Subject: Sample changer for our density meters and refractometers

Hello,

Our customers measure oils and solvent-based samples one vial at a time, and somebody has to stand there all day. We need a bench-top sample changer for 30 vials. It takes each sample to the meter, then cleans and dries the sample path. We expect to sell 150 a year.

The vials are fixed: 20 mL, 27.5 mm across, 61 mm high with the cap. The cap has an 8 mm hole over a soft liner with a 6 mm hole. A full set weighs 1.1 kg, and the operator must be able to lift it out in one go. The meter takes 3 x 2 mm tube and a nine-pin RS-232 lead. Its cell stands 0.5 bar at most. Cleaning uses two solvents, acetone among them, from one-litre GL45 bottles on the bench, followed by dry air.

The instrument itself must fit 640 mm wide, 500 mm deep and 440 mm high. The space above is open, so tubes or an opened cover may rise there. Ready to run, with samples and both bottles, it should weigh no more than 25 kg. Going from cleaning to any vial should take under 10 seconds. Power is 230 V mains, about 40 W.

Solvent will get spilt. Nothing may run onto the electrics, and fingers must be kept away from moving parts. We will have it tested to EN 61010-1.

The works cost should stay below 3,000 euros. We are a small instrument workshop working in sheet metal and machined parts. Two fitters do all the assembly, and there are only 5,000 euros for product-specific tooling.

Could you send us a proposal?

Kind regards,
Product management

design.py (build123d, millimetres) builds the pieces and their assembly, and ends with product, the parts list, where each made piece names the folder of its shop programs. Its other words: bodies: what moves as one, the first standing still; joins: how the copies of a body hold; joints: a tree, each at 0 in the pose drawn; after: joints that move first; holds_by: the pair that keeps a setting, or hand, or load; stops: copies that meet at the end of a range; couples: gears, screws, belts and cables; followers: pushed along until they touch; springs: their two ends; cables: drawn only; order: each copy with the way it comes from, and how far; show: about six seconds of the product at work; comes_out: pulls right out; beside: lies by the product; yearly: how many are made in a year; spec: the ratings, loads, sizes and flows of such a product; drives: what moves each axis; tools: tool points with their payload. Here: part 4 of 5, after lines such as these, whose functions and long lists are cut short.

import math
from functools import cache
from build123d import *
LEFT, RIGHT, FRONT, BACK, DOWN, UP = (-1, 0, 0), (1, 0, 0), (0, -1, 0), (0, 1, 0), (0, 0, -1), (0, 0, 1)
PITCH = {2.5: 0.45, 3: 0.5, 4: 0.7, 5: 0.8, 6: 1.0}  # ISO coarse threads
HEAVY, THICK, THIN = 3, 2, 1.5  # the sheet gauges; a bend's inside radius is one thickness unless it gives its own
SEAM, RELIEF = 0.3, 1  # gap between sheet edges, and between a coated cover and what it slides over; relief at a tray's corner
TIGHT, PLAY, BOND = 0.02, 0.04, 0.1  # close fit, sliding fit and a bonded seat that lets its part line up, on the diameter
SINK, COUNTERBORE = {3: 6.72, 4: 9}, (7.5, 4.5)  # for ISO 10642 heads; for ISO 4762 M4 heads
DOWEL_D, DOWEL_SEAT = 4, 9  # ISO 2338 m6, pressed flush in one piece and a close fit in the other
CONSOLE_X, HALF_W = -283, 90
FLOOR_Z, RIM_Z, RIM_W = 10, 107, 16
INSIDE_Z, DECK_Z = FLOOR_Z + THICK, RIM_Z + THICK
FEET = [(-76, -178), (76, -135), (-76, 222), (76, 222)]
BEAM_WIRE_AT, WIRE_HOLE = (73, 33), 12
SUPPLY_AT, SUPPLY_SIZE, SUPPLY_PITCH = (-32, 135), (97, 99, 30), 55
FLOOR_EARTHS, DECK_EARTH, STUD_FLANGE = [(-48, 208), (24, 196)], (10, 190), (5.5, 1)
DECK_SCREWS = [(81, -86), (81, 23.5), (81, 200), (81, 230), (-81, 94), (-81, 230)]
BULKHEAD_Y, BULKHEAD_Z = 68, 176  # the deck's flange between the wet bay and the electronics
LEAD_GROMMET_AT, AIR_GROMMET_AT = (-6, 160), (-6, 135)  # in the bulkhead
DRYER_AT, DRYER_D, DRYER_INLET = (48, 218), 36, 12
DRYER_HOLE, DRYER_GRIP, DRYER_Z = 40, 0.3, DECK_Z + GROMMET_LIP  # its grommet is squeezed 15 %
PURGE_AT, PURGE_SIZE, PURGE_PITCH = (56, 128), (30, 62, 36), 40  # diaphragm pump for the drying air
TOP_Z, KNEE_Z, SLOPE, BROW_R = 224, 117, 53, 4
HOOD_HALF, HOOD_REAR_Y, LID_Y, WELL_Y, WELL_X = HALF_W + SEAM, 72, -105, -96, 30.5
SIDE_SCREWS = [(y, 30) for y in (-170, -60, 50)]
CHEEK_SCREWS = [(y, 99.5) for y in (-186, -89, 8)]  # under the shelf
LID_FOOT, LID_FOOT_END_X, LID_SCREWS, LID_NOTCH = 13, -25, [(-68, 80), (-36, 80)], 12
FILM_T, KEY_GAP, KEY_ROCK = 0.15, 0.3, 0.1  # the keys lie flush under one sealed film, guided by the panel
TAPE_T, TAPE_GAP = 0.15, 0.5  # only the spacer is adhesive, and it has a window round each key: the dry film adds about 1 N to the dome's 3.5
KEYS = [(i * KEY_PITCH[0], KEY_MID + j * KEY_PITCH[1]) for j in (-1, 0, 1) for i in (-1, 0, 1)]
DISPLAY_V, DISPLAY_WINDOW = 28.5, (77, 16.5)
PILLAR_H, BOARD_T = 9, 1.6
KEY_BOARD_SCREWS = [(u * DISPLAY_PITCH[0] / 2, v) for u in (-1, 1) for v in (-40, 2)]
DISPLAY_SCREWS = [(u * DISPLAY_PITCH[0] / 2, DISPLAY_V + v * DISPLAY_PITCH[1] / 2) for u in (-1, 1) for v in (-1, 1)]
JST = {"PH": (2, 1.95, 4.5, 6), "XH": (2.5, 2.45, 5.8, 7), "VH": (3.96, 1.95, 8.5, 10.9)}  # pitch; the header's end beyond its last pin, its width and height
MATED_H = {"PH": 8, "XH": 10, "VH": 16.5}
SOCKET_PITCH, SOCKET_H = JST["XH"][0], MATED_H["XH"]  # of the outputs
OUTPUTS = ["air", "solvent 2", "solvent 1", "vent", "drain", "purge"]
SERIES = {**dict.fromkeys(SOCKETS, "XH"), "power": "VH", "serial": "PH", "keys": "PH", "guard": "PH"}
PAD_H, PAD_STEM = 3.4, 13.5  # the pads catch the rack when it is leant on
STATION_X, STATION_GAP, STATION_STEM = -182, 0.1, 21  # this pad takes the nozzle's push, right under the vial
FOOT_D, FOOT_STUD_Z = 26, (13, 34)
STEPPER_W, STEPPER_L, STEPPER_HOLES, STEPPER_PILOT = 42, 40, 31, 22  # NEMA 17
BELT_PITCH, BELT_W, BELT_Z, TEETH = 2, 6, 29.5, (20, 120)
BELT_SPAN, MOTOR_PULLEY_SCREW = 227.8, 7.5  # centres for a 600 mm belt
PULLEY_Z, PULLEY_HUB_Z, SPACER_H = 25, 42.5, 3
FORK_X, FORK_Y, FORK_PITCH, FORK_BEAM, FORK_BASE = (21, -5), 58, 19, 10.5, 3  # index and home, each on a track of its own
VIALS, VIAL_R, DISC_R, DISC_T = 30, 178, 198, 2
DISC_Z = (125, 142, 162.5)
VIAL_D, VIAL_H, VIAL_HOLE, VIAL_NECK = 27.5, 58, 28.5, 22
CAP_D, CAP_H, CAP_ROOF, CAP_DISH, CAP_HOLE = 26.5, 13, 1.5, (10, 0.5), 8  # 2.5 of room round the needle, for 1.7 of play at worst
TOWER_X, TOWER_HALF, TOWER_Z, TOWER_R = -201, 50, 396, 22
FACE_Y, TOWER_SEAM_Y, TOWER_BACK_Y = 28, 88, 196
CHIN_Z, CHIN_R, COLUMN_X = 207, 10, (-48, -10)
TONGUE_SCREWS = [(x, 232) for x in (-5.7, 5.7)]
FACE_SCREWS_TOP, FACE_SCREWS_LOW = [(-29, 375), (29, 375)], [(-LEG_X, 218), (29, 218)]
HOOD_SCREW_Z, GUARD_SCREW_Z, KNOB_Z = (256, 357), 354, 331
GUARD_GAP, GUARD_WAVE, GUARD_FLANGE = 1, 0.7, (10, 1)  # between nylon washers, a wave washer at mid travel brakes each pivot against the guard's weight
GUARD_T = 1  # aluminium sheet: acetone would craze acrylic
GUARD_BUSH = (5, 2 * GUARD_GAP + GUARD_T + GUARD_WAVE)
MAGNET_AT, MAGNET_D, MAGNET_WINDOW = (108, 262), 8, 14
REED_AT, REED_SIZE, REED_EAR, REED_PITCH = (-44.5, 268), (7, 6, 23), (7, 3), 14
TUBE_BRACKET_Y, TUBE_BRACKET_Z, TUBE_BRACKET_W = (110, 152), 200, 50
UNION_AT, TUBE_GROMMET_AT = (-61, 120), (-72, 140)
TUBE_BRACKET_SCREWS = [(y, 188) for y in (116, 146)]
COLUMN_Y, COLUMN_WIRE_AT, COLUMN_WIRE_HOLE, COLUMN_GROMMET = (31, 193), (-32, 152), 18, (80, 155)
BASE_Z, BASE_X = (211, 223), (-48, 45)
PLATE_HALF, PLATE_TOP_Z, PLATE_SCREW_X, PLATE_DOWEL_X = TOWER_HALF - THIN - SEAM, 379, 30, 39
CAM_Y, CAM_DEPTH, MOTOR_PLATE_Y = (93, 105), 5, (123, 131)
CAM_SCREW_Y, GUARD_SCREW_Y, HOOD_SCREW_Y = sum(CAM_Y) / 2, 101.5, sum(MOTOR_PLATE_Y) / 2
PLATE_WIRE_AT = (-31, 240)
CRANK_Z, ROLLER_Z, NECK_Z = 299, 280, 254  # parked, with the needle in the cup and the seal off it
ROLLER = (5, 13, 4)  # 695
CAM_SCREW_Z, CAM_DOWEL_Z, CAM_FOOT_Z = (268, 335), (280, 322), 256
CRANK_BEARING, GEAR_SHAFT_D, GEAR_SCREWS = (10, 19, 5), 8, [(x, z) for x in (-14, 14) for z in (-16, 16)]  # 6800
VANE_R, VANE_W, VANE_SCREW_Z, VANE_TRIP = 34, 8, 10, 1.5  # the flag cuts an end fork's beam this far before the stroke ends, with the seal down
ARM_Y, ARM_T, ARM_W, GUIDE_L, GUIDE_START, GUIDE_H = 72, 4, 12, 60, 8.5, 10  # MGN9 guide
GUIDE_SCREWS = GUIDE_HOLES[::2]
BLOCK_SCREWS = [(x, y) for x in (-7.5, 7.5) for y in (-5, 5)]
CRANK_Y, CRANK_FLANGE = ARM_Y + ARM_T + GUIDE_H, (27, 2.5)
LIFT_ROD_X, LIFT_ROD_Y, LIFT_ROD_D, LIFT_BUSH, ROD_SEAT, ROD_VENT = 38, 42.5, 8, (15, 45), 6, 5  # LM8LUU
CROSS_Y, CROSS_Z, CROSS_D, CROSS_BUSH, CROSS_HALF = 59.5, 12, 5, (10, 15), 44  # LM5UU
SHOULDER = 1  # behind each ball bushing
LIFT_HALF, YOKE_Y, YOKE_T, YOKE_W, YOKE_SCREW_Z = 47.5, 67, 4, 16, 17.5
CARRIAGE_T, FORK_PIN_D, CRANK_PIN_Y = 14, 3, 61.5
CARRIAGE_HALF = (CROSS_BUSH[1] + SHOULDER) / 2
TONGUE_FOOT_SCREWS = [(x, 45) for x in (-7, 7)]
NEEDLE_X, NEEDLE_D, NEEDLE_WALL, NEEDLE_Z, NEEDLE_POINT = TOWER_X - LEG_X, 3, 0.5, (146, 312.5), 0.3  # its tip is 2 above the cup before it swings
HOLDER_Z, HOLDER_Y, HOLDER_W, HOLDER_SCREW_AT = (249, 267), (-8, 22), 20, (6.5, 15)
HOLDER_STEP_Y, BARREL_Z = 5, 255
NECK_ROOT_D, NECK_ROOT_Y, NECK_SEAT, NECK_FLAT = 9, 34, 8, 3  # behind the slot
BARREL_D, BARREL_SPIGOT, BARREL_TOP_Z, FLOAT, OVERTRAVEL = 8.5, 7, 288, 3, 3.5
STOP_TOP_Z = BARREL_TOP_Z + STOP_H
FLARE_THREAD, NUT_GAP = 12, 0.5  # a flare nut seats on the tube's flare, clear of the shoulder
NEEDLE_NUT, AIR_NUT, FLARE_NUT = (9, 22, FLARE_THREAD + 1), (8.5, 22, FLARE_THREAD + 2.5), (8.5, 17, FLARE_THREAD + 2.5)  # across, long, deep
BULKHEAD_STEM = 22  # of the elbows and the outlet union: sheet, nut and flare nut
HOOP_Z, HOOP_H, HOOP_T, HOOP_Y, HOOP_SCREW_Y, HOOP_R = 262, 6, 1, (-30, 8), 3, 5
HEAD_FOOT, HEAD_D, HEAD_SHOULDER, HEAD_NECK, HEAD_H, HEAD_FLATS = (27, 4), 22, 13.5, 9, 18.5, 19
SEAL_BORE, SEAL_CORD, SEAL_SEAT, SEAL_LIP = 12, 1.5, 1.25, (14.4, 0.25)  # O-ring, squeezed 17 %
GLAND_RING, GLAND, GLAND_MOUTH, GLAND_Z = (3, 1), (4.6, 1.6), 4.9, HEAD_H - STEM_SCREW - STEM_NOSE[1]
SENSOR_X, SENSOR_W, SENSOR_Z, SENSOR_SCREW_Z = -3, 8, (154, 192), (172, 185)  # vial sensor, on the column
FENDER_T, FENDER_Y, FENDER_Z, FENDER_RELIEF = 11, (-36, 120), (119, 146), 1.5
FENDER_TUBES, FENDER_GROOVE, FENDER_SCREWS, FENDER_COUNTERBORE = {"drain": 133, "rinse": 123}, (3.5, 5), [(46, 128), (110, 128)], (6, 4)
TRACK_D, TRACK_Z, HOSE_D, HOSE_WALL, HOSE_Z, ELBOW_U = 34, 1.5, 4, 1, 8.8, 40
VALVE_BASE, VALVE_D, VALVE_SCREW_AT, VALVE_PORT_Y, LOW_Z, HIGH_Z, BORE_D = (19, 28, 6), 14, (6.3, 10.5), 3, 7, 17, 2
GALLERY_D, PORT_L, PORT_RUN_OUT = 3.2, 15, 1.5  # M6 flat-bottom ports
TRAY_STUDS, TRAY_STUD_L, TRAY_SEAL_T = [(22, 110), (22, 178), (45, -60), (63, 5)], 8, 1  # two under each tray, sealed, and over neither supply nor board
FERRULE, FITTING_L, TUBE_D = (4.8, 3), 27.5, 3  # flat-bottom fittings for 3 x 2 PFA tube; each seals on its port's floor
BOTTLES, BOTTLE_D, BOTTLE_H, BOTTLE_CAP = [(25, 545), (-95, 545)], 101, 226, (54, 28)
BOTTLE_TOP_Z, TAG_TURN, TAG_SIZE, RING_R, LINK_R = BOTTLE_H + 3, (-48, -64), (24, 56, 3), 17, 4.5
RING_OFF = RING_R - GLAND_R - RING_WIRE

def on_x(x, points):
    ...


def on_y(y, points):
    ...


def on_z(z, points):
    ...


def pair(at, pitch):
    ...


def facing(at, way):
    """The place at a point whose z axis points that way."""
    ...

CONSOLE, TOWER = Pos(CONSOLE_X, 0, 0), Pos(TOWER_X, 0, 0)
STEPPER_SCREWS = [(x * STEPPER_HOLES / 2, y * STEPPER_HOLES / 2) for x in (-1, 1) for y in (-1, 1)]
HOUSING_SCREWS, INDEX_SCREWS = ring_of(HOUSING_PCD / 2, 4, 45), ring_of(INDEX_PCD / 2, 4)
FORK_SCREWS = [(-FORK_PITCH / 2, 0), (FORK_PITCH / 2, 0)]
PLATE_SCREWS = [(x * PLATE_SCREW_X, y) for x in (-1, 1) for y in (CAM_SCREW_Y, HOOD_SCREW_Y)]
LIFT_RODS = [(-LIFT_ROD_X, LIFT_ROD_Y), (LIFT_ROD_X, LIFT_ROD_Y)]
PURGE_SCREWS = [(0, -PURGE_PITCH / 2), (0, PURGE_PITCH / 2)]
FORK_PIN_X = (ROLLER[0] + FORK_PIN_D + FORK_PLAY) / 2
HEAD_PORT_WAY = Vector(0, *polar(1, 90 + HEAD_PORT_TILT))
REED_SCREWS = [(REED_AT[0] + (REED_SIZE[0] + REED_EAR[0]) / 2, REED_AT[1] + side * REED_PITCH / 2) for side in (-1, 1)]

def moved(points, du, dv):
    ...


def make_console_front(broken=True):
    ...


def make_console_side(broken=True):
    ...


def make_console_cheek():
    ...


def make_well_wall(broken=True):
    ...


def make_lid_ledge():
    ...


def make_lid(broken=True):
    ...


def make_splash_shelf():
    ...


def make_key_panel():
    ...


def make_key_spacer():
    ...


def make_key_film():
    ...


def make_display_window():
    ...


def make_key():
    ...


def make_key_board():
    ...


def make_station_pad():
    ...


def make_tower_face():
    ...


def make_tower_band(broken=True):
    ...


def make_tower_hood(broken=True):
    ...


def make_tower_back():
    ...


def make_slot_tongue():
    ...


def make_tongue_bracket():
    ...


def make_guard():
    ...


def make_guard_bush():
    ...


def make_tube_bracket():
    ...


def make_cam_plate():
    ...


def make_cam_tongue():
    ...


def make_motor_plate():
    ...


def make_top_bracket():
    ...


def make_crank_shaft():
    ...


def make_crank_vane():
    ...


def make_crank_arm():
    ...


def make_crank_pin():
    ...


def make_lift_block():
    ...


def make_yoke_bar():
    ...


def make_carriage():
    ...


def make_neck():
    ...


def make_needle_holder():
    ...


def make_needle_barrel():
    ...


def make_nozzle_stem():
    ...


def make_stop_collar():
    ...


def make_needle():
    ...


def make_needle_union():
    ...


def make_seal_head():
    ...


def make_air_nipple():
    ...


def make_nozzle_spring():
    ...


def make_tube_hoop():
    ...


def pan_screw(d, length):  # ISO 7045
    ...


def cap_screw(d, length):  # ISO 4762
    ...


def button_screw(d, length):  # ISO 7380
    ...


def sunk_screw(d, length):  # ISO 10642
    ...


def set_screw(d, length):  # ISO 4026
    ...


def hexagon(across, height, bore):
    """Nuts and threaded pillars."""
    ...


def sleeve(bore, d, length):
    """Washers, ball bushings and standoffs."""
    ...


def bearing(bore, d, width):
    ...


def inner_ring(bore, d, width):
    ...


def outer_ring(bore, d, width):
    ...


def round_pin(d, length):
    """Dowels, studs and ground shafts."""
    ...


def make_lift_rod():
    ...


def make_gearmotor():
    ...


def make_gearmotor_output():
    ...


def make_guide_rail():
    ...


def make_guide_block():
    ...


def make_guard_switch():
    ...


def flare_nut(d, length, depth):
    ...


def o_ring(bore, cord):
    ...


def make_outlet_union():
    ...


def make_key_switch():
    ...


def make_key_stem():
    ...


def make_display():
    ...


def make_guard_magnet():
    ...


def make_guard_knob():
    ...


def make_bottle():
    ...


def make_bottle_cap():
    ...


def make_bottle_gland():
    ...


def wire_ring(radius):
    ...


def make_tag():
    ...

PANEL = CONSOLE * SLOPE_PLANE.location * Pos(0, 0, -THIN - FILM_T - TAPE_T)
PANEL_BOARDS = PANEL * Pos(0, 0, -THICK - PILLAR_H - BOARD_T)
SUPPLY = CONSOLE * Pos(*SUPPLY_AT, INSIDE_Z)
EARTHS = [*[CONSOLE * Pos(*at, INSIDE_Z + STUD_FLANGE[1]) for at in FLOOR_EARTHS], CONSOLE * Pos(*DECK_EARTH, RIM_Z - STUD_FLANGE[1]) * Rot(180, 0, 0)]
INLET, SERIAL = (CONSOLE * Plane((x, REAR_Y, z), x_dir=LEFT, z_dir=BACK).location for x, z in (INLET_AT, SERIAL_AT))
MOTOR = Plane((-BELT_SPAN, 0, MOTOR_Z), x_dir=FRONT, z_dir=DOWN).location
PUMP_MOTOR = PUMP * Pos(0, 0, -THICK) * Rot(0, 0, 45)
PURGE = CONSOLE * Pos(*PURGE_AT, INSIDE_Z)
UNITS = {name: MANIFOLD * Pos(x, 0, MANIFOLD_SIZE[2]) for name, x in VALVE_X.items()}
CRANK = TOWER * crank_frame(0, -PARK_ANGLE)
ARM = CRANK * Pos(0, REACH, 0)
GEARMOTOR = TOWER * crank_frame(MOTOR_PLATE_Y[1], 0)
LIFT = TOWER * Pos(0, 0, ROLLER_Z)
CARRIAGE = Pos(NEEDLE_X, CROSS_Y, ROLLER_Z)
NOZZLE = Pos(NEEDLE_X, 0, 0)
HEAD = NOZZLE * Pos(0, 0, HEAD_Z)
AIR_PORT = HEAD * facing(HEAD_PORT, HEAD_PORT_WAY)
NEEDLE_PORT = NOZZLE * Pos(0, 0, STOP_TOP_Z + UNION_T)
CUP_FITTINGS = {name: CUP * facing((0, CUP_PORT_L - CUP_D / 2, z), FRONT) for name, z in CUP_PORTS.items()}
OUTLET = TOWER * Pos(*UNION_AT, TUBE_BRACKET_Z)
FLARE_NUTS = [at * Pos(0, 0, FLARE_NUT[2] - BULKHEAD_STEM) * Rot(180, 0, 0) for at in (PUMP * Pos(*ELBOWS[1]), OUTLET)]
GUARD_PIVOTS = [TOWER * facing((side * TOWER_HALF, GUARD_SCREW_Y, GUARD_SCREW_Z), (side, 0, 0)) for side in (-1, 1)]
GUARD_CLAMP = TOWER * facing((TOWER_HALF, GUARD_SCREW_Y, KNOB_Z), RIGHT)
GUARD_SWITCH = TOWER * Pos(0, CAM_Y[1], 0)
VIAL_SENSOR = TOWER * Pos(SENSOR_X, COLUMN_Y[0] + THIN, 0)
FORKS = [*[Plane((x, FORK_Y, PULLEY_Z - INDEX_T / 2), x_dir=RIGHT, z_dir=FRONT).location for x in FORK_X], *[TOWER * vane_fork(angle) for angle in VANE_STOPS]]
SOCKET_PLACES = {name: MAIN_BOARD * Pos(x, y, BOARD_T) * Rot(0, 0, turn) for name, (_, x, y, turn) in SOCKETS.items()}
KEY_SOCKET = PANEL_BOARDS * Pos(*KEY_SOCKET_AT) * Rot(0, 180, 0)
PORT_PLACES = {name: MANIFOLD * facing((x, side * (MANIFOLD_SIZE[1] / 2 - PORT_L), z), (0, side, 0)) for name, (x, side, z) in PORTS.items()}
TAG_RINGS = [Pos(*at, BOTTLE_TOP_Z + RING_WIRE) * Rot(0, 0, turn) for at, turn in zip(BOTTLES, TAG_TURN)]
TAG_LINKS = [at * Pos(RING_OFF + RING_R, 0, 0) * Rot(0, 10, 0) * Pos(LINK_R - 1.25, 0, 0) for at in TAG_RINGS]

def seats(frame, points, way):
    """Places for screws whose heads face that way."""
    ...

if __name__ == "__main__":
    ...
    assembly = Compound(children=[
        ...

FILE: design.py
        *[at * cap_screw(4, 16) for at in seats(TOWER, on_z(BASE_Z[0] + COUNTERBORE[1], PLATE_SCREWS), DOWN)],  # Plate screw
        TOWER * make_cam_plate(),  # Cam plate-1
        TOWER * make_cam_tongue(),  # Cam tongue-1
        *[at * round_pin(DOWEL_D, CAM_Y[1] - CAM_Y[0]) for at in seats(TOWER, [(0, CAM_Y[0], z) for z in CAM_DOWEL_Z], BACK)],  # Cam dowel
        *[at * sunk_screw(4, 12) for at in seats(TOWER, [(0, CAM_Y[0], z) for z in CAM_SCREW_Z], FRONT)],  # Cam screw
        GUARD_SWITCH * make_guard_switch(),  # Guard switch-1
        *[at * pan_screw(3, 8) for at in seats(GUARD_SWITCH, on_y(REED_EAR[1], REED_SCREWS), BACK)],  # Switch screw
        TOWER * make_motor_plate(),  # Motor plate-1
        TOWER * make_top_bracket(),  # Top bracket-1
        *[at * button_screw(4, 10) for at in seats(TOWER, on_z(PLATE_TOP_Z + HEAVY, PLATE_SCREWS + LIFT_RODS), UP)],  # Top screw
        GEARMOTOR * make_gearmotor(),  # Needle gearmotor-1
        CRANK * Pos(0, 0, MOTOR_PLATE_Y[1]) * make_gearmotor_output(),  # Gearmotor output-1
        *[at * cap_screw(4, 50) for at in seats(GEARMOTOR, on_z(STEPPER_W, GEAR_SCREWS), UP)],  # Gearmotor screw
        *[CRANK * Pos(0, 0, y) * outer_ring(*CRANK_BEARING) for y in (CAM_Y[1] - CRANK_BEARING[2], MOTOR_PLATE_Y[0])],  # Crank bearing outer
        *[CRANK * Pos(0, 0, y) * inner_ring(*CRANK_BEARING) for y in (CAM_Y[1] - CRANK_BEARING[2], MOTOR_PLATE_Y[0])],  # Crank bearing inner
        CRANK * Pos(0, 0, CRANK_Y) * make_crank_shaft(),  # Crank shaft-1
        CRANK * Pos(0, 0, CAM_Y[1]) * make_crank_vane(),  # Crank vane-1
        CRANK * facing((0, 1 - CRANK_BEARING[0] / 2 - 6, CAM_Y[1] + VANE_SCREW_Z), FRONT) * set_screw(4, 6),  # Vane screw-1
        CRANK * Pos(0, 0, ARM_Y + ARM_T) * make_guide_block(),  # Guide block-1
        *[at * cap_screw(3, 5) for at in seats(CRANK, on_z(CRANK_Y + CRANK_FLANGE[1], BLOCK_SCREWS), UP)],  # Block screw
        ARM * Pos(0, 0, ARM_Y + ARM_T) * make_guide_rail(),  # Guide rail-1
        *[at * cap_screw(3, 6) for at in seats(ARM, on_z(ARM_Y + ARM_T + 3, GUIDE_SCREWS), UP)],  # Rail screw
        ARM * Pos(0, 0, ARM_Y) * make_crank_arm(),  # Crank arm-1
        ARM * Pos(0, 0, ARM_Y) * make_crank_pin(),  # Crank pin-1
        *[ARM * Pos(0, 0, y) * bearing(*ROLLER) for y in (CAM_Y[0] + 0.5, YOKE_Y)],  # Crank roller
        *[TOWER * Pos(*at, BASE_Z[1] - ROD_SEAT) * make_lift_rod() for at in LIFT_RODS],  # Lift rod
        *[LIFT * Rot(0, turn, 0) * Pos(*LIFT_RODS[1]) * make_lift_block() for turn in (180, 0)],  # Lift block
        *[LIFT * Rot(0, turn, 0) * Pos(*LIFT_RODS[1], (SHOULDER - LIFT_BUSH[1]) / 2) * sleeve(LIFT_ROD_D + PLAY, *LIFT_BUSH) for turn in (180, 0)],  # Lift bushing
        *[at * round_pin(CROSS_D, 2 * CROSS_HALF) for at in seats(LIFT, [(-CROSS_HALF, CROSS_Y, z) for z in (-CROSS_Z, CROSS_Z)], RIGHT)],  # Cross rod
        *[LIFT * Rot(0, turn, 0) * Pos(0, YOKE_Y, 0) * make_yoke_bar() for turn in (0, 180)],  # Yoke bar
        *[at * sunk_screw(3, 10) for at in seats(LIFT, [(x * (LIFT_ROD_X + 2), YOKE_Y + YOKE_T, z * YOKE_SCREW_Z) for x in (-1, 1) for z in (-1, 1)], BACK)],  # Yoke screw
        CARRIAGE * make_carriage(),  # Carriage-1
        *[at * sleeve(CROSS_D + PLAY, *CROSS_BUSH) for at in seats(CARRIAGE, [(CARRIAGE_HALF, 0, z) for z in (-CROSS_Z, CROSS_Z)], LEFT)],  # Cross bushing
        *[at * round_pin(FORK_PIN_D, CARRIAGE_T) for at in seats(CARRIAGE, [(x, -CARRIAGE_T / 2, 0) for x in (-FORK_PIN_X, FORK_PIN_X)], BACK)],  # Fork pin
        Plane((NEEDLE_X, HOLDER_Y[1], NECK_Z), x_dir=LEFT, z_dir=BACK).location * make_neck(),  # Neck-1
        facing((NEEDLE_X, CROSS_Y, NECK_Z - NECK_FLAT - 5), DOWN) * set_screw(4, 5),  # Neck screw-1

        NOZZLE * make_needle_holder(),  # Needle holder-1
        NOZZLE * Pos(*HOLDER_SCREW_AT, HOLDER_Z[1]) * pan_screw(3, 20),  # Holder screw-1
        NOZZLE * Pos(0, 0, BARREL_Z) * make_needle_barrel(),  # Needle barrel-1
        NOZZLE * Pos(0, 0, HOOP_Z) * make_tube_hoop(),  # Tube hoop-1
        *[NOZZLE * facing((side * (HOLDER_W / 2 + HOOP_T), HOOP_SCREW_Y, HOOP_Z), (side, 0, 0)) * pan_screw(2.5, 4) for side in (-1, 1)],  # Hoop screw
        NOZZLE * Pos(0, 0, NEEDLE_Z[0]) * make_needle(),  # Needle-1
        NOZZLE * Pos(0, 0, STOP_TOP_Z) * make_needle_union(),  # Needle union-1
        HEAD * Pos(0, 0, HEAD_H) * make_nozzle_stem(),  # Nozzle stem-1
        NOZZLE * Pos(0, 0, BARREL_TOP_Z) * make_stop_collar(),  # Stop collar-1
        NEEDLE_PORT * Pos(0, 0, NUT_GAP) * flare_nut(*NEEDLE_NUT),  # Needle nut-1
        HEAD * Pos(0, 0, HEAD_H) * make_nozzle_spring(),  # Nozzle spring-1
        HEAD * make_seal_head(),  # Seal head-1
        HEAD * Pos(0, 0, SEAL_SEAT - SEAL_CORD / 2) * o_ring(SEAL_BORE, SEAL_CORD),  # Nozzle seal-1
        HEAD * Pos(0, 0, GLAND_Z - GLAND[1] + GLAND_RING[1] / 2) * o_ring(*GLAND_RING),  # Needle seal-1
        AIR_PORT * make_air_nipple(),  # Air nipple-1
        AIR_PORT * Pos(0, 0, NUT_GAP) * flare_nut(*AIR_NUT),  # Air nut-1

        TOWER * make_tongue_bracket(),  # Tongue bracket-1
        *[at * pan_screw(3, 8) for at in seats(TOWER, on_z(BASE_Z[1] + HEAVY, TONGUE_FOOT_SCREWS), UP)],  # Tongue foot screw
        TOWER * make_slot_tongue(),  # Slot tongue-1
        *[at * pan_screw(2.5, 5) for at in seats(TOWER, on_y(FACE_Y + THIN, TONGUE_SCREWS), FRONT)],  # Tongue screw
        TOWER * make_tower_face(),  # Tower face-1
        TOWER * make_tower_band(),  # Tower band-1
        *[at * sleeve(3.2, 7, 0.5) for at in seats(TOWER, on_y(FACE_Y, FACE_SCREWS_TOP + FACE_SCREWS_LOW), FRONT)],  # Face washer
        *[at * cap_screw(3, 5) for at in seats(TOWER, on_y(FACE_Y - 0.5, FACE_SCREWS_TOP), FRONT)],  # Upper face screw
        *[at * cap_screw(3, 8) for at in seats(TOWER, on_y(FACE_Y - 0.5, FACE_SCREWS_LOW), FRONT)],  # Lower face screw
        TOWER * make_tower_hood(),  # Tower hood-1
        TOWER * make_tower_back(),  # Tower back-1
        *[TOWER * facing((side * TOWER_HALF, HOOD_SCREW_Y, z), (side, 0, 0)) * button_screw(3, 8) for side in (-1, 1) for z in HOOD_SCREW_Z],  # Hood screw
        TOWER * make_tube_bracket(),  # Tube bracket-1
        *[at * round_pin(3, 8) for at in seats(TOWER, on_x(THIN - TOWER_HALF, TUBE_BRACKET_SCREWS), LEFT)],  # Tube bracket stud
        *[at * hexagon(5.5, 2.4, 3) for at in seats(TOWER, on_x(-TOWER_HALF - THICK, TUBE_BRACKET_SCREWS), LEFT)],  # Tube bracket nut
        OUTLET * make_outlet_union(),  # Outlet union-1
        OUTLET * Pos(0, 0, -THICK - 5.2) * hexagon(10, 5.2, 6),  # Union nut-1
        TOWER * make_guard(),  # Guard-1
        TOWER * facing((-TOWER_HALF - GUARD_GAP, *MAGNET_AT), LEFT) * make_guard_magnet(),  # Guard magnet-1
        *[at * make_guard_bush() for at in GUARD_PIVOTS],  # Guard bush
        *[at * Pos(0, 0, z) * sleeve(5.3, 10, GUARD_GAP) for z in (0, GUARD_GAP + GUARD_T) for at in GUARD_PIVOTS],  # Pivot washer
        *[at * Pos(0, 0, 2 * GUARD_GAP + GUARD_T) * sleeve(5.3, 10, 0.5) for at in GUARD_PIVOTS],  # Pivot spring
        *[at * Pos(0, 0, GUARD_BUSH[1] + GUARD_FLANGE[1]) * pan_screw(3, 12) for at in GUARD_PIVOTS],  # Guard screw
        GUARD_CLAMP * sleeve(4.3, 9, GUARD_GAP),  # Clamp washer-1
        GUARD_CLAMP * Pos(0, 0, GUARD_GAP + GUARD_T) * make_guard_knob(),  # Guard knob-1

        CONSOLE * make_console_front(),  # Console front-1
        CONSOLE * make_console_side(),  # Console side-1
        CONSOLE * make_console_cheek(),  # Console cheek-1
        CONSOLE * make_well_wall(),  # Well wall-1
        CONSOLE * Pos(0, LID_Y, TOP_Z - THIN) * make_lid_ledge(),  # Lid ledge-1
        *[at * button_screw(3, 6) for at in seats(CONSOLE, on_x(-HOOD_HALF - THIN, SIDE_SCREWS), LEFT)],  # Side screw
        CONSOLE * make_splash_shelf(),  # Splash shelf-1

        CONSOLE * facing((HALF_W, *CHEEK_SCREWS[2]), RIGHT) * sleeve(3.2, 7, SEAM + THIN),  # Shelf spacer-1
        *[at * button_screw(3, 8) for at in seats(CONSOLE, on_x(HOOD_HALF + 2 * THIN, CHEEK_SCREWS), RIGHT)],  # Cheek screw
        Pos(STATION_X, 0, DISC_Z[0] - STATION_GAP - PAD_H) * make_station_pad(),  # Station pad-1
        *[Pos(STATION_X, 0, z) * Rot(0, 0, 30) * hexagon(10, 3, 6) for z in (RIM_Z, RIM_Z - THIN - 3)],  # Station nut
        CONSOLE * make_lid(),  # Lid-1
        *[at * pan_screw(3, 6) for at in seats(CONSOLE, on_z(DECK_Z + THIN, LID_SCREWS), UP)],  # Lid screw
        *[at * round_pin(3, 6) for at in seats(PANEL, on_z(TAPE_T + FILM_T, KEY_BOARD_SCREWS + DISPLAY_SCREWS), DOWN)],  # Panel stud
        PANEL * make_key_panel(),  # Key panel-1
        PANEL * make_key_spacer(),  # Key spacer-1
        PANEL * Pos(0, 0, TAPE_T) * make_key_film(),  # Key film-1
        PANEL * Pos(0, DISPLAY_V, 0) * make_display_window(),  # Display window-1
        *[at * hexagon(5.5, PILLAR_H, 3) for at in seats(PANEL, on_z(-THICK, KEY_BOARD_SCREWS + DISPLAY_SCREWS), DOWN)],  # Panel pillar
        PANEL * Pos(*KEYS[0], -THICK) * make_key(),  # Stop key-1
        PANEL * Pos(*KEYS[2], -THICK) * make_key(),  # Start key-1
        *[PANEL * Pos(*at, -THICK) * make_key() for at in KEYS[1:2] + KEYS[3:]],  # Key
        PANEL_BOARDS * make_key_board(),  # Key board-1
        *[PANEL_BOARDS * Pos(*at, BOARD_T) * make_key_switch() for at in KEYS],  # Key switch
        *[PANEL_BOARDS * Pos(*at, BOARD_T) * make_key_stem() for at in KEYS],  # Key stem
        PANEL_BOARDS * Pos(0, DISPLAY_V, 0) * make_display(),  # Display-1
        *[at * button_screw(3, 6) for at in seats(PANEL_BOARDS, on_z(0, KEY_BOARD_SCREWS + DISPLAY_SCREWS), DOWN)],  # Panel screw

        *[Pos(*at) * make_bottle() for at in BOTTLES],  # Rinse bottle
        *[Pos(*at, BOTTLE_TOP_Z) * make_bottle_cap() for at in BOTTLES],  # Bottle cap
        *[Pos(*at, BOTTLE_TOP_Z) * make_bottle_gland() for at in BOTTLES],  # Bottle gland
        *[at * Pos(RING_OFF, 0, 0) * wire_ring(RING_R) for at in TAG_RINGS],  # Tag ring
        *[at * Rot(90, 0, 0) * wire_ring(LINK_R) for at in TAG_LINKS],  # Tag link
        *[at * Rot(0, -20, 0) * Pos(0, 0, -LINK_R - 0.85) * Plane.YZ.location * make_tag() for at in TAG_LINKS],  # Bottle tag
    ])


# ---------------------------------------------------------------- the product

PALE, DARK, PANEL_BLUE = "#dcd9db paint", "#2d2c3b paint", "#3b4368 paint"
STEEL, STAINLESS, ALLOY, SHEET_ALLOY = "steel DC01", "stainless steel 304", "aluminium 6061-T6", "aluminium 5052-H32"


def made(material, finish, *names):
    return {name: {"folder": name.lower().replace(" ", "_"), "material": material, "finish": finish} for name in names}


def standard(size, *names, finish="stainless steel"):
    return {name: {"bought": size, "finish": finish} for name in names}


def bought(what, material, finish, grams, threads=(), **more):
    return {"bought": what, "material": material, "finish": finish, "grams": grams, **({"threads": list(threads)} if threads else {}), **more}


def thread(d, start, way, length, male=False, pitch=None):
    return {"male": male, "d": d, "pitch": pitch or PITCH[d], "from": list(start), "to": list(Vector(start) + Vector(way) * length)}


def copies(name, last, first=1):
    return [f"{name}-{k}" for k in range(first, last + 1)]


def put(names, way=None, travel=60, **more):
    return {"put": [names] if isinstance(names, str) else names, **({"from": list(way), "travel": travel} if way is not None else {}), **more}


def group(name, *steps):
    return {"group": name, "steps": list(steps)}


def joined(how, names, other):
    return [[name, other, how] for name in names]


def paired(how, names, others):
    return [[a, b, how] for a, b in zip(names, others)]


def spot(place, x=0, y=0, z=0):
    return (place * Pos(x, y, z)).position


def toward(place, way=UP):
    return spot(place, *way) - place.position


def run(d, finish, *corners):
    """A fixed cable or tube along straight runs, with each corner rounded."""
    points = [Vector(c) for c in corners]
    ways = [(b - a).normalized() for a, b in zip(points, points[1:])]
    through = [(points[0], ways[0])]
    for here, before, after in zip(points[1:], ways, ways[1:]):
        cut = 3.6 * d * math.tan(math.radians(before.get_angle(after)) / 2)
        through += [(here - before * cut, before), (here + after * cut, after)]
    through.append((points[-1], ways[-1]))
    return {"d": d, "finish": finish, "through": [["frame", list(p), list(w)] for p, w in through]}


def loop(*points):
    """A free tube through points (body, place, direction)."""
    return {"d": TUBE_D, "finish": TUBE, "through": [[body, list(Vector(p)), list(Vector(w).normalized())] for body, p, w in points]}


def from_board(name, level, *corners, pin=0):
    """Corners of a lead that rises from a connector on the main board to that level."""
    top = spot(SOCKET_PLACES[name], pin * JST[SERIES[name]][0], 0, MATED_H[SERIES[name]])
    return [top, (top.X, top.Y, level), *corners]


def port(name, out=0):
    return spot(PORT_PLACES[name], z=FITTING_L + out)


def over(at, z, dx=0, dy=0, frame=CONSOLE):
    return spot(frame, at[0] + dx, at[1] + dy, z)


STEPPER_THREADS = [thread(3, (*at, 0), DOWN, 5.5) for at in STEPPER_SCREWS]
CAROUSEL_MOTOR, PUMP_STEPPER = "stepper motor NEMA 17, 1.8 degrees, 24 V 1.2 A, 0.4 N m", "stepper motor NEMA 17, short shaft, 24 V 1.2 A, 0.4 N m"
WORM_MOTOR, GUIDE = "stepper gearmotor NEMA 17, 24 V 1.2 A, self-locking 50:1 worm gearbox, hollow output", "miniature linear guide MGN9C, rail 60"
FILLED_VIAL = "glass screw vial 20 mL with a 13 mL oil sample"
pieces = {
    **made(STEEL, DARK, "Chassis", "Deck plate", "Beam", "Kerb"),
    **made(SHEET_ALLOY, DARK, "Beam pan"),
    **made("mild steel S235", DARK, "End rail"),
    **made(STEEL, PALE, "Console front", "Console side", "Console cheek", "Well wall", "Lid ledge", "Lid", "Tower face", "Tower band", "Tower hood", "Tower back", "Slot tongue"),
    **made(STEEL, "zinc steel", "Fork bracket", "Motor bracket", "Top bracket", "Tongue bracket"),
    **made(STAINLESS, "stainless steel", "Splash shelf", "Beam cleat", "Column", "Tube bracket", "Sensor bracket", "Tube hoop", "Index disc", "Handle", "Needle", "Needle union", "Seal head", "Air nipple", "Rinse cup"),
    **made(STAINLESS, "stainless steel", "Nozzle stem", "Stop collar", "Cup foot", "Drip tray", "Nut plate", "Cup tray", "Tray end"),
    **made(STAINLESS, "stainless steel", "Nozzle spring"),  # hard-drawn spring wire
    **made("stainless steel 303", "stainless steel", "Post", "Foot sleeve", "Spindle", "Spindle spacer", "Rack boss", "Drive pin", "Handle rose", "Neck", "Needle holder", "Guard bush"),
    **made(SHEET_ALLOY, "aluminium", "Bottom disc", "Middle disc", "Top disc", "Guard"),
    **made(SHEET_ALLOY, PANEL_BLUE, "Key panel"),
    **made(ALLOY, "aluminium", "Lower spacer", "Upper spacer", "Hub", "Pump rotor", "Motor plate"),
    **made(ALLOY, "black anodised", "Spindle housing", "Base plate", "Cam plate", "Lift block", "Carriage", "Crank vane"),
    **made("steel C45", "blackened steel", "Cam tongue", "Crank shaft", "Crank arm", "Crank pin", "Yoke bar"),
    **made("brass C360", "nickel", "Needle barrel"),
    **made("acetal (POM)", "white plastic", "Glide pad", "Station pad"),
    **made("acetal (POM)", "black plastic", "Pump housing", "Pump cover", "Rack fender"),
    **made("PTFE", "white plastic", "Manifold"),
    **made("acrylic", "clear", "Display window"),
    **made("PET", "clear", "Key film", "Key spacer"),
    **made("FR4", "green", "Main board", "Key board"),
    **{name: {"folder": "key", "material": "PA12", "finish": colour} for name, colour in (("Key", "#b4b4c4 paint"), ("Stop key", "#f88f4c paint"), ("Start key", "#35a48c paint"))},
    **standard("ISO7045 M2.5x4", "Hoop screw"),
    **standard("ISO7045 M2.5x5", "Tongue screw"),
    **standard("ISO7045 M3x5", "Supply screw", "Sensor foot screw"),
    **standard("ISO7045 M3x5", "Fork bracket screw", finish="blackened steel"),
    **standard("ISO7045 M3x6", "Board screw", "Inlet screw", "Motor screw", "Purge screw", "Lid screw", "Cleat screw", "Index fork screw"),
    **standard("ISO7045 M3x6", "Pan screw", finish="blackened steel"),
    **standard("ISO7045 M3x8", "Deck screw", "Switch screw", "Sensor screw", "Tongue foot screw"),
    **standard("ISO7045 M3x12", "Guard screw"),
    **standard("ISO7045 M3x20", "Holder screw"),
    **standard("ISO7045 M4x8", "Foot screw"),
    **standard("ISO7045 M4x10", "Handle screw"),
    **standard("ISO7380 M3x6", "Index screw", "Side screw", "Panel screw"),
    **standard("ISO7380 M3x8", "Hood screw", "Cheek screw"),
    **standard("ISO7380 M3x22", "Cover screw", finish="blackened steel"),
    **standard("ISO7380 M4x6", "Motor foot screw"),
    **standard("ISO7380 M4x8", "Column foot screw"),
    **standard("ISO7380 M4x8", "Housing screw", finish="blackened steel"),
    **standard("ISO7380 M4x10", "Column top screw", "Top screw"),
    **standard("ISO4762 M3x5", "Upper face screw", "Block screw"),
    **standard("ISO4762 M3x6", "Rail screw"),
    **standard("ISO4762 M3x8", "Lower face screw", "Vane fork screw"),
    **standard("ISO4762 M3x10", "Pump screw", "Fender screw"),
    **standard("ISO4762 M3x25", "Rack screw"),
    **standard("ISO4762 M3x35", "Valve screw"),
    **standard("ISO4762 M4x6", "Beam screw"),
    **standard("ISO4762 M4x16", "Plate screw"),
    **standard("ISO4762 M4x50", "Gearmotor screw"),
    **standard("ISO10642 M3x10", "Yoke screw"),
    **standard("ISO10642 M4x10", "Cup screw"),
    **standard("ISO10642 M4x12", "Cam screw"),
    **standard("ISO4026 M3x5", "Rotor screw"),
    **standard("ISO4026 M3x6", "Motor pulley screw"),
    **standard("ISO4026 M4x5", "Neck screw"),
    **standard("ISO4026 M4x6", "Vane screw"),
    **standard("ISO4026 M4x8", "Pulley screw"),
    **standard("ISO4026 M5x16", "Hub screw"),
    **standard("ISO4032 M3", "Jack nut", "Tube bracket nut"),
    **standard("ISO4032 M4", "Earth nut", "Tray nut"),
    **standard("ISO4032 M6", "Post nut", "Union nut", "Elbow nut"),
    **standard("ISO4035 M6", "Lock nut", "Station nut"),
    **standard("ISO7089 M3", "Face washer", "Deck washer"),
    **standard("ISO7089 M4", "Cup foot washer"),
    **standard("ISO7089 M3", "Cover washer", finish="blackened steel"),
    **standard("NYLON M5", "Pivot washer", finish="white plastic"),
    **standard("DIN137 M3", "Valve washer"),  # they follow the PTFE as it settles
    **standard("DIN137 M5", "Pivot spring"),
    **standard("ISO2338 3x14", "Fork pin"),
    **standard("ISO2338 4x6", "Foot dowel", "Column dowel"),
    **standard("ISO2338 4x10", "Roller pin"),
    **standard("ISO2338 4x12", "Cam dowel"),
    **standard("ISO2338 4x20", "Plate dowel"),
    **standard("MAGNET 8x2", "Guard magnet", finish="nickel"),
    **standard("CLINCH M3", "Small clinch nut"),
    **standard("CLINCH M4", "Clinch nut"),
    **standard("STANDOFF M3x10", "Board standoff"),
    **standard("STUD M3x8", "Rack stud", "Tube bracket stud"),
    **standard("BEARING 6001", "Spindle bearing outer", "Spindle bearing inner"),
    **standard("BEARING 6800", "Crank bearing outer", "Crank bearing inner"),
    **standard("BEARING 695", "Crank roller"),
    "Pump roller": bought("miniature ball bearing MR84ZZ, 4 x 8 x 3", "bearing steel 100Cr6", "steel", 0.6),
    "Nozzle seal": {"bought": "ORING 12x1.5", "material": "rubber FFKM", "finish": "black rubber"},  # perfluoroelastomer bears acetone
    "Needle seal": {"bought": "ORING 3x1", "material": "rubber FFKM", "finish": "black rubber"},
    "Clamp washer": bought("nylon washer 4.3 x 9 x 1", "PA6", "white plastic", 0.1),
    "Shelf spacer": bought("distance washer 3.2 x 7 x 1.8", STAINLESS, "stainless steel", 0.4),
    "Tray washer": bought("thread-sealing washer M4, with a bonded EPDM lip", STAINLESS, "stainless steel", 0.4),
    "Jack post": bought("D-sub jack post, M3 x 6 stem", "brass C360", "nickel", 0.7, [thread(3, (0, 0, 0), DOWN, 6, True)]),
    "Wave washer": bought("wave washer 12.5 x 20", "spring steel", "blackened steel", 1),
    "Panel stud": bought("weld stud M3 x 6", "mild steel S235", "copper", 0.3, [thread(3, (0, 0, 0), UP, 6, True)]),
    "Earth stud": bought("flanged weld stud M4 x 6", "mild steel S235", "copper", 0.6, [thread(4, (0, 0, 0), UP, 6, True)]),
    "Tray stud": bought("weld stud M4 x 8", STAINLESS, "stainless steel", 0.8, [thread(4, (0, 0, 0), UP, TRAY_STUD_L, True)]),
    "Panel pillar": bought("hexagon pillar M3 x 9, tapped through", "brass C360", "nickel", 1.4, [thread(3, (0, 0, 0), UP, PILLAR_H)]),
    "Rubber foot": bought("screw-on rubber foot 17 x 10", "rubber NBR", "black rubber", 3),
    "Levelling foot": bought("levelling foot 26, M6", STAINLESS, "chrome", 32, [thread(6, (0, 0, FOOT_STUD_Z[0]), UP, FOOT_STUD_Z[1] - FOOT_STUD_Z[0], True)]),
    "Grommet": bought("grommet 14 x 10 for 2 mm sheet", "rubber EPDM", "black rubber", 1),
    "Sensor grommet": bought("grommet 14 x 10 for 3 mm sheet", "rubber EPDM", "black rubber", 1),
    "Deck grommet": bought("grommet 18 x 14 for 2 mm sheet", "rubber EPDM", "black rubber", 1.4),
    "Column grommet": bought("grommet 18 x 14 for 3 mm sheet", "rubber EPDM", "black rubber", 1.4),
    "Dryer grommet": bought("grommet 40 x 35.4 for 2 mm sheet", "rubber EPDM", "black rubber", 2.5),
    "Hatch plug": bought("blanking grommet 24 for 2 mm sheet", "rubber EPDM", "black rubber", 3),
    "Earth washer": bought("serrated lock washer M4, DIN 6798", "spring steel", "zinc steel", 0.2),
    "Guard knob": bought("thumb screw M4 x 10, plastic head 12", "PA6", "black plastic", 3, [thread(4, (0, 0, 0), DOWN, 10, True)]),
    "Carousel motor": bought(CAROUSEL_MOTOR, "steel", "black paint", 210, STEPPER_THREADS),
    "Carousel rotor": bought(CAROUSEL_MOTOR, "steel", "steel", 70),
    "Pump motor": bought(PUMP_STEPPER, "steel", "black paint", 210, STEPPER_THREADS),
    "Pump motor rotor": bought(PUMP_STEPPER, "steel", "steel", 70),
    "Needle gearmotor": bought(WORM_MOTOR, "steel", "dark grey paint", 560),
    "Gearmotor output": bought(WORM_MOTOR, "phosphor bronze", "brass", 75),
    "Motor pulley": bought("timing pulley 2GT, 20 teeth, bore 5", ALLOY, "aluminium", 5, [thread(3, (0, -8, MOTOR_PULLEY_SCREW), BACK, 5.5)]),
    "Spindle pulley": bought("timing pulley 2GT, 120 teeth, bore 12", ALLOY, "aluminium", 110,
                             [thread(4, (0, -13, PULLEY_HUB_Z - 4 - BELT_Z), BACK, 7), *[thread(3, (*at, PULLEY_Z - BELT_Z), UP, 9) for at in INDEX_SCREWS]]),
    "Belt": bought("timing belt 600-2GT-6", "rubber CR", "black rubber", 5),
    "Guide rail": bought(GUIDE, "bearing steel 100Cr6", "steel", 23),
    "Guide block": bought(GUIDE, "bearing steel 100Cr6", "steel", 16, [thread(3, (*at, GUIDE_H), DOWN, 3) for at in BLOCK_SCREWS]),
    "Lift rod": bought("hardened and ground shaft 8 h6 x 162, one end tapped M4", "hardened shaft steel", "chrome", 63, [thread(4, (0, 0, PLATE_TOP_Z - BASE_Z[1] + ROD_SEAT), DOWN, 10)]),
    "Cross rod": bought("hardened and ground shaft 5 h6 x 88", "hardened shaft steel", "chrome", 14),
    "Lift bushing": bought("linear ball bushing LM8LUU", "bearing steel 100Cr6", "steel", 31),
    "Cross bushing": bought("linear ball bushing LM5UU", "bearing steel 100Cr6", "steel", 4),
    "Photo fork": bought("photo-interrupter, 5 mm slot, M3 inserts, 5 V 20 mA", "PC", "black plastic", 2, [thread(3, (*at, 0), UP, FORK_BASE) for at in FORK_SCREWS]),
    "Vial sensor": bought("reflective photo sensor, 5 V 20 mA", "PBT-GF30", "dark grey plastic", 8, [thread(3, (0, 0, z), BACK, 8) for z in SENSOR_SCREW_Z]),
    "Guard switch": bought("reed switch 23 x 14 x 6, normally open, 200 V 0.5 A", "PA6-GF30", "black plastic", 3),
    "Valve": bought("PTFE solenoid valve 2/2, normally shut, manifold mount with FFKM face seals, 24 V 2.6 W", "PTFE", "dark grey plastic", 40),
    "Dosing pump": bought("PTFE solenoid dosing pump, 30 mL/min, stalls at 0.5 bar, shut when off, manifold mount with FFKM face seals, 24 V 4 W", "PTFE", "dark grey plastic", 60),
    "Purge pump": bought("brushless diaphragm air pump, 2.5 L/min, 0.5 bar at most, 24 V 3 W", "PPS-GF40", "black plastic", 90, [thread(3, (*at, 0), UP, 5) for at in PURGE_SCREWS]),
    "Relief valve": bought("relief valve 0.5 bar, M6 flat-bottom", "PTFE", "#e9e4da plastic", 3, [thread(6, (0, 0, FERRULE[1]), UP, PORT_L + NUT_GAP - FERRULE[1], True)]),
    "Intake filter": bought("air intake filter M6, 10 um frit", "PP", "white plastic", 1.5, [thread(6, (0, 0, 0), UP, FLARE_THREAD)]),
    "Tube fitting": bought("flat-bottom tube fitting M6 for 3 mm tube", "PTFE", "#e9e4da plastic", 2, [thread(6, (0, 0, FERRULE[1]), UP, PORT_L + NUT_GAP - FERRULE[1], True)]),
    "Gallery plug": bought("headless flat-bottom plug M6", "PTFE", "#e9e4da plastic", 0.8, [thread(6, (0, 0, FERRULE[1]), UP, PORT_L - FERRULE[1], True)]),
    **{name: bought(f"flare nut M6 x {size[1]} for 3 mm tube", "PTFE", "#e9e4da plastic", 2, [thread(6, (0, 0, 0), UP, size[2])]) for name, size in (("Needle nut", NEEDLE_NUT), ("Air nut", AIR_NUT), ("Flare nut", FLARE_NUT))},
    "Outlet union": bought("bulkhead union M6 for 3 mm tube", "PTFE", "#e9e4da plastic", 1.5, [thread(6, (0, 0, 0), DOWN, BULKHEAD_STEM, True)]),
    "Pump hose": bought("peristaltic pump hose 4 x 2, for air", "TPE", "black rubber", 2, tube=HOSE_D),
    "Pump elbow": bought("bulkhead elbow, barb to M6 flare", "PP", "black plastic", 1.5, [thread(6, (0, 0, 0), DOWN, BULKHEAD_STEM, True)]),
    "Dryer": bought("silica gel drying cartridge 36 x 100", "PP", "#c9ccd6 plastic", 110),
    "Power supply": bought("enclosed power supply 100-240 V in, 24 V 75 W out", "aluminium", "aluminium", 300, [thread(3, (*at, 0), UP, 4) for at in pair((0, 0), SUPPLY_PITCH)]),
    "Mains inlet": bought("IEC C14 inlet 250 V with filter, 2 A fuse and two-pole switch", "PA6-GF30 V0", "black plastic", 60),
    "Serial port": bought("D-sub 9 socket, RS-232C", "steel", "zinc steel", 7),
    "Earth lug": bought("ring terminal M4", "copper", "tin", 1),
    **{f"{word}-way connector": bought(f"JST XH header and plug, {ways} ways, 3 A", "PA6 V0", "white plastic", 0.3 * ways) for word, ways in (("Two", 2), ("Three", 3), ("Four", 4), ("Ten", 10))},
    **{f"{word} connector": bought(f"JST PH header and plug, {ways} ways, 2 A", "PA6 V0", "white plastic", 0.15 * ways) for word, ways in (("Guard", 2), ("Serial", 3), ("Keys", 4))},
    "Power connector": bought("JST VH header and plug, 2 ways, 10 A", "PA6 V0", "white plastic", 1.8),
    **{name: bought("tactile switch 6 x 6 x 9.5, snap dome 3.5 N, 12 V 50 mA", "PA6", "black plastic", 0.15) for name in ("Key switch", "Key stem")},
    "Display": bought("LCD module 20 x 2, green backlight, 5 V 80 mA", "FR4", "#4f9e2f plastic", 50),
    "Vial": bought(FILLED_VIAL, "glass", "clear", 17, [thread(VIAL_NECK, (0, 0, VIAL_H), DOWN, 10, True, 3)]),
    "Vial cap": bought("screw cap with needle hole for 20 mL vial", "PP", "white plastic", 2.3, [thread(VIAL_NECK, (0, 0, -2 * CAP_ROOF), DOWN, 10, pitch=3)]),
    "Cap seal": bought("PTFE-faced cap seal 22", "silicone", "white rubber", 0.6),
    "Sample": bought(FILLED_VIAL, "oil", "#a8921c plastic", 12, prop=True),  # the user pours it in; listed as part of its vial
    "Rinse bottle": bought("amber glass bottle 1 L, GL45", "glass", "#170d0b plastic", 560, [thread(45, (0, 0, BOTTLE_H), DOWN, 22, True, 4)]),
    "Bottle cap": bought("screw cap GL45 with tube hole", "PP", "#1636b8 plastic", 16, [thread(45, (0, 0, -3), DOWN, 22, pitch=4)]),
    "Bottle gland": bought("vented tube gland for 3 mm tube", "PTFE", "white plastic", 1),
    "Tag ring": bought("split ring 35", STAINLESS, "chrome", 0.8),
    "Tag link": bought("split ring 9", STAINLESS, "chrome", 0.3),
    "Bottle tag": bought("key tag 24 x 62", "PP", "white plastic", 3),
}

# Supply rails
#   mains   100-240 V, 0.7 A: fused and switched inlet to the power supply; earth to its case and a chassis stud,
#           and a strap between two more studs bonds the deck plate; all three are welded on and masked from the paint
#   24 V    3.2 A from the supply to the main board, fused there at 3.15 A: three stepper drivers (1.2 A a phase), three valves (0.11 A each),
#           two dosing pumps (0.17 A each) and the purge pump (0.13 A)
#   5 V     1 A from the board's converter: controller, RS-232 transceiver, display, keys, six sensors, guard switch
# Loads and inputs, each on its own keyed connector of the main board; the supply's, guard's, serial and key leads each fit only their own
#   needle, carousel and pump steppers: drivers A1, A2 and A3, four wires each
#   air valve, two dosing pumps, vent valve, drain valve and purge pump: transistors Q1 to Q6 with their clamp diodes, two wires each
#   index, home, top, rinse, sample and vial sensors: controller inputs, three wires each
#   the stop key pulls the three drivers' sleep line low, and tells the controller, which stops the pumps and vents
#   guard switch: two wires to transistor Q7, which pulls the same line low while the guard is up or the lead is broken
TUBE, LEAD_GREY, MOTOR_LEAD = "#cfe3f5 plastic", "grey plastic", "black plastic"
TERMINALS = [spot(SUPPLY, 10 * k - 20, SUPPLY_SIZE[1] / 2 - 6, 12) for k in range(5)]  # live, neutral, earth, 0 V, 24 V
TABS = [spot(INLET, u, 0, -28) for u in (15, 5, -5, -15)]
SENSOR_ENDS = [spot(fork, 0, 6.7, 2) for fork in FORKS]
REED_END = spot(GUARD_SWITCH, REED_AT[0], REED_SIZE[1] / 2, REED_AT[1] - REED_SIZE[2] / 2)
PLATE_HOLE = spot(TOWER, PLATE_WIRE_AT[0], 0, PLATE_WIRE_AT[1])
PRESSURE_END, OUTLET_END = (spot(at, z=FLARE_NUT[1]) for at in FLARE_NUTS)
PURGE_END = spot(PURGE, -7, 11 - PURGE_SIZE[1] / 2, PURGE_SIZE[2] + 6)


def up_column(dx, dy, level, top):
    return [over(COLUMN_WIRE_AT, z, dx, dy, TOWER) for z in (level, top)]


def to_tower(name, dx, dy, dz, level, y, *corners):
    """A sensor's lead up the column and forward through the motor plate."""
    z = PLATE_HOLE.Z + dz
    return run(2, LEAD_GREY, *from_board(name, level, *up_column(dx, dy, level, z), (PLATE_HOLE.X + dx, y, z), *corners))


def guard_wire(pole, colour):
    """One of the reed switch's two wires, beside the sensors' leads."""
    side = pole - 0.5
    dx, z, end = 1.5 + 1.1 * side, PLATE_HOLE.Z - 3.5, REED_END + Vector(0, -1.2 * side, 0)
    return run(1, colour, *from_board("guard", 90 - 1.2 * side, *up_column(dx, -5, 90 - 1.2 * side, z), (PLATE_HOLE.X + dx, end.Y, z), (end.X, end.Y, z), end, pin=side))


def unit_wire(k, pole, colour):
    """Up through the bulkhead in two rows, and from there downhill to a valve or dosing pump."""
    row, (x, z) = 0.5 - pole, moved([LEAD_GROMMET_AT], 1.7 * (k - 2), 0)[0]
    start, end = spot(SOCKET_PLACES[OUTPUTS[k]], -row * SOCKET_PITCH, 0, SOCKET_H), spot(UNITS[OUTPUTS[k]], 0, 0.1 - VALVE_D / 2, 12 + 2 * row)
    rise = [spot(CONSOLE, x, y, z + 2 * row + dz) for y, dz in ((start.Y - 2 * row, -12), (start.Y - 2 * row, 0), (BULKHEAD_Y + 12, 0))]
    return run(1.3, colour, start, (start.X, start.Y, 92), (start.X, rise[0].Y, 104), *rise, end - Vector(0, 12, 0), end)


def purge_wire(pole, colour):
    side = (pole - 0.5) * SOCKET_PITCH
    start, end = spot(SOCKET_PLACES["purge"], side, 0, SOCKET_H), spot(PURGE, -PURGE_SIZE[0] / 2, -20, 28 - side)
    return run(1.3, colour, start, (start.X, start.Y, end.Z), end - Vector(10, 0, 0), end)


def tube(*corners):
    """A fixed tube through places, and through corners given about the console's middle plane."""
    return run(TUBE_D, TUBE, *[c if isinstance(c, Vector) else spot(CONSOLE, *c) for c in corners])


def cup_port(name, out=0):
    return spot(CUP_FITTINGS[name], z=FITTING_L + out)


def in_groove(name, y):
    return GROOVE_X, y, FENDER_TUBES[name]


GROOVE_X, RINSE_RISER = TOWER_X - CONSOLE_X + COLUMN_X[1] + FENDER_RELIEF + TUBE_D / 2, cup_port("rinse", 28)
cables = [
    *[run(2, colour, tab, (tab.X, 200, tab.Z), (end.X, end.Y, tab.Z), end) for tab, end, colour in zip(TABS, TERMINALS, ("brown plastic", "blue plastic", "green plastic"))],
    run(2, "green plastic", TABS[3], (TABS[3].X, FLOOR_EARTHS[0][1] - 8, TABS[3].Z), (TABS[3].X + 22, FLOOR_EARTHS[0][1] - 8, 45), spot(EARTHS[0], 36, 0, 2), spot(EARTHS[0], 14, 0, 2)),
    run(2, "green plastic", spot(EARTHS[1], 14, 0, 2), spot(EARTHS[1], 40, 0, 2), spot(EARTHS[2], 36, 0, 2), spot(EARTHS[2], 14, 0, 2)),
    *[run(2, colour, *from_board("power", z, (end.X, end.Y, z), end, pin=pin)) for end, z, pin, colour in zip(TERMINALS[3:], (52, 56), (0.5, -0.5), ("black plastic", "red plastic"))],
    run(3, LEAD_GREY, *from_board("serial", 70, spot(SERIAL, z=-90), spot(SERIAL, z=-9))),
    run(3.5, MOTOR_LEAD, *from_board("carousel", 79.5, spot(MOTOR, 0, 41, -35.5), spot(MOTOR, 0, 27, -35.5))),
    run(3.5, MOTOR_LEAD, *from_board("pump", 92, spot(PUMP_MOTOR, 0, 24, -66) + Vector(0, 40, 11), spot(PUMP_MOTOR, 0, 24, -66), spot(PUMP_MOTOR, 0, 24, -STEPPER_L))),
    run(3.5, MOTOR_LEAD, *from_board("needle", 94, (-268, 60, 94), (-268, 155, 94), *up_column(-3, 3, 94, CRANK_Z + 59.5), spot(GEARMOTOR, 15, 59.5, 21))),
    to_tower("top", -3.5, -4, 0, 78, 121, (-245, 114, 262), (-245, 114, CRANK_Z + 51), (TOWER_X, 121, CRANK_Z + 51), SENSOR_ENDS[2]),
    to_tower("rinse", 0, -2.5, 3, 82, 121, spot(FORKS[3], 0, 18, 4), SENSOR_ENDS[3]),
    to_tower("sample", 3, -3, -1, 86, 121, (-200, 114, 238), spot(FORKS[4], 0, 20, 2), SENSOR_ENDS[4]),
    *[guard_wire(pole, colour) for pole, colour in enumerate(("red plastic", "black plastic"))],
    *[run(2, LEAD_GREY, *from_board(name, 48, (-250, BEAM_WIRE_AT[0] + dy, 48), (-225, BEAM_WIRE_AT[0] + dy, BEAM_WIRE_AT[1]), (-60, BEAM_WIRE_AT[0] + dy, BEAM_WIRE_AT[1]), (-45, 54 - dy / 2, 42 + dy), (end.X, end.Y - 2, 42 + dy), end))
      for name, dy, end in (("index", 2, SENSOR_ENDS[0]), ("home", -2, SENSOR_ENDS[1]))],
    run(2, LEAD_GREY, *from_board("vial", 74, *up_column(5.2, 1, 74, COLUMN_GROMMET[1]), (-226, *COLUMN_GROMMET), (TOWER_X + SENSOR_X, *COLUMN_GROMMET), spot(VIAL_SENSOR, 0, 6, COLUMN_GROMMET[1]), spot(VIAL_SENSOR, 0, 6, SENSOR_Z[1] - 27))),
    *[unit_wire(k, pole, colour) for k in range(len(UNITS)) for pole, colour in enumerate(("red plastic", "black plastic"))],
    *[purge_wire(pole, colour) for pole, colour in enumerate(("red plastic", "black plastic"))],
    run(2.5, LEAD_GREY, *from_board("keys", 80, spot(KEY_SOCKET, z=35), spot(KEY_SOCKET, z=MATED_H[SERIES["keys"]]))),
    run(1, LEAD_GREY, *from_board("display", 130, spot(PANEL_BOARDS, 0, DISPLAY_V, -30), spot(PANEL_BOARDS, 0, DISPLAY_V, -8))),
    # only air passes the bulkhead: from the purge pump by the dryer to its valve, and from the roller pump to the manifold
    tube(PURGE_END, (49, 108, 66), (18.5, 55, 66), (18.5, 55, 137.5), (-6, 55, 137.5), (-6, 82, 137.5), (27, 106, 140), (27, 200, 140), (34, 232, 150),
         over(DRYER_AT, 150, DRYER_INLET), over(DRYER_AT, DRYER_Z + 12, DRYER_INLET)),
    tube(over(DRYER_AT, DRYER_Z + 20), over(DRYER_AT, 148), (18, 228, 134), (-66, 228, 124), port("air", 14), port("air")),
    tube(port("pressure"), port("pressure", 10), (-6, 82, 132.5), (-6, 56, 132.5), (-6, 56, 104), (29, 10, 100), (29, -80, 90), PRESSURE_END - Vector(24, 0, 0), PRESSURE_END),
    # liquids stay above the deck: solvents to the cup, and from its floor downhill by the drain valve to a waste bottle, which is left off
    tube(port("rinse"), (-26, 209, 121), (14, 209, 125), (GROOVE_X, 209, 125), in_groove("rinse", 135), in_groove("rinse", RINSE_RISER.Y),
         Vector(RINSE_RISER.X, RINSE_RISER.Y, FENDER_TUBES["rinse"]), RINSE_RISER, cup_port("rinse")),
    tube(cup_port("drain"), cup_port("drain", 16), in_groove("drain", -52), in_groove("drain", 135), (GROOVE_X, 204, 131), port("drain", 26.5), port("drain")),
    tube(port("waste"), port("waste", 20), (20, 236, 115), (32, 256, 112), (32, 262, 84)),
    # the line to the meter's cell, which is left off
    loop(("frame", OUTLET_END, DOWN), ("frame", (-256, 140, 158), BACK), ("frame", (-255.5, 196, 162), (0.05, 1, 0.2)), ("frame", (-222, 217, 176), (1, 0.1, 0.25)), ("frame", (-160, 215, 183), RIGHT),
         ("frame", (-128, 226, 183), (1, 1, -0.3)), ("frame", (-132, 256, 168), (-0.7, 1, -0.4))),
    loop(("frame", (*BOTTLES[0], 10), UP), ("frame", (*BOTTLES[0], BOTTLE_TOP_Z + 12), UP), ("frame", (-32, 470, 318), (-1, -1.3, 0.6)), ("frame", (-108, 350, 333), (-1, -2, -0.3)), ("frame", (-145, 270, 309), (-1, -1.6, -0.9)),
         ("frame", (-215, 236, 230), (-1, -0.3, -1.1)), ("frame", (-296, 218, 152), (-1, -0.6, -1)), ("frame", port("solvent 1"), FRONT)),
    loop(("frame", (*BOTTLES[1], 10), UP), ("frame", (*BOTTLES[1], BOTTLE_TOP_Z + 12), UP), ("frame", (-122, 460, 305), (-0.45, -1.5, 0.7)), ("frame", (-159, 340, 345), (-0.4, -1, 0.1)), ("frame", (-228, 240, 270), (-0.6, -0.3, -1)),
         ("frame", (-316, 220, 156), (-0.9, -0.5, -1)), ("frame", port("solvent 2"), FRONT)),
    # the two tubes that follow the nozzle, in slack loops over the tower
    loop(("nozzle", spot(NEEDLE_PORT, z=NUT_GAP + NEEDLE_NUT[1]), UP), ("nozzle", (-230, 6, 392), (-0.12, 0.2, 1)), ("nozzle", (-243, 48, 419), (-0.3, 1, 0)), ("frame", (-260, 116, 330), (-0.04, 0.15, -1)),
         ("frame", over(UNION_AT, TUBE_BRACKET_Z + 9, frame=TOWER), DOWN)),

    loop(("nozzle", spot(AIR_PORT, z=NUT_GAP + AIR_NUT[1]), HEAD_PORT_WAY), ("nozzle", (NEEDLE_X - 1, -26, HOOP_Z), (-0.04, 0.1, 1)), ("nozzle", (-240, -6, 380), (-0.12, 0.3, 1)), ("nozzle", (-251, 45, 422), (-0.2, 1, 0)),
         ("frame", (-262, 132, 325), (-0.04, 0.2, -1)), ("frame", over(TUBE_GROMMET_AT, TUBE_BRACKET_Z, frame=TOWER), DOWN), ("frame", (-276, 162, 181), (-0.15, 1, -0.3)),
         ("frame", (-287, 199, 140), (-0.2, 0.1, -1)), ("frame", port("nozzle"), FRONT)),
]

OUT, RAY = toward(PANEL), toward(CRANK, BACK)
CONNECTORS = [*copies("Two-way connector", 6), *copies("Three-way connector", 6), *copies("Four-way connector", 3), "Ten-way connector-1", "Power connector-1", "Guard connector-1", "Serial connector-1", "Keys connector-1"]
KEY_CAPS = ["Stop key-1", "Key-1", "Start key-1", *copies("Key", 7, 2)]
KEY_SETS = [(f"key {k}", cap, f"Key stem-{k}", f"Key switch-{k}") for k, cap in enumerate(KEY_CAPS, 1)]
VIAL_SETS = [name for kind in ("Vial", "Sample", "Cap seal", "Vial cap") for name in copies(kind, VIALS)]
BOTTLE_SETS = [name for kind in ("Rinse bottle", "Bottle cap", "Bottle gland", "Tag ring", "Tag link", "Bottle tag") for name in copies(kind, 2)]

order = [
    # chassis, beam and carousel drive
    put("Chassis-1"),
    put(copies("Earth stud", 2), UP, 110), put(copies("Board standoff", 6), DOWN, 20),
    *[put(f"Clinch nut-{k + 1}", path=[[0, 0, 5], [-x / 4, 0, 0], [0, 0, 100]]) for k, (x, _) in enumerate(FEET)],
    *[put(f"Small clinch nut-{k + 1}", path=[[0, 0, -5], [-x / 4, 0, 0], [0, 0, 30]]) for k, (x, _) in enumerate(DECK_SCREWS)],
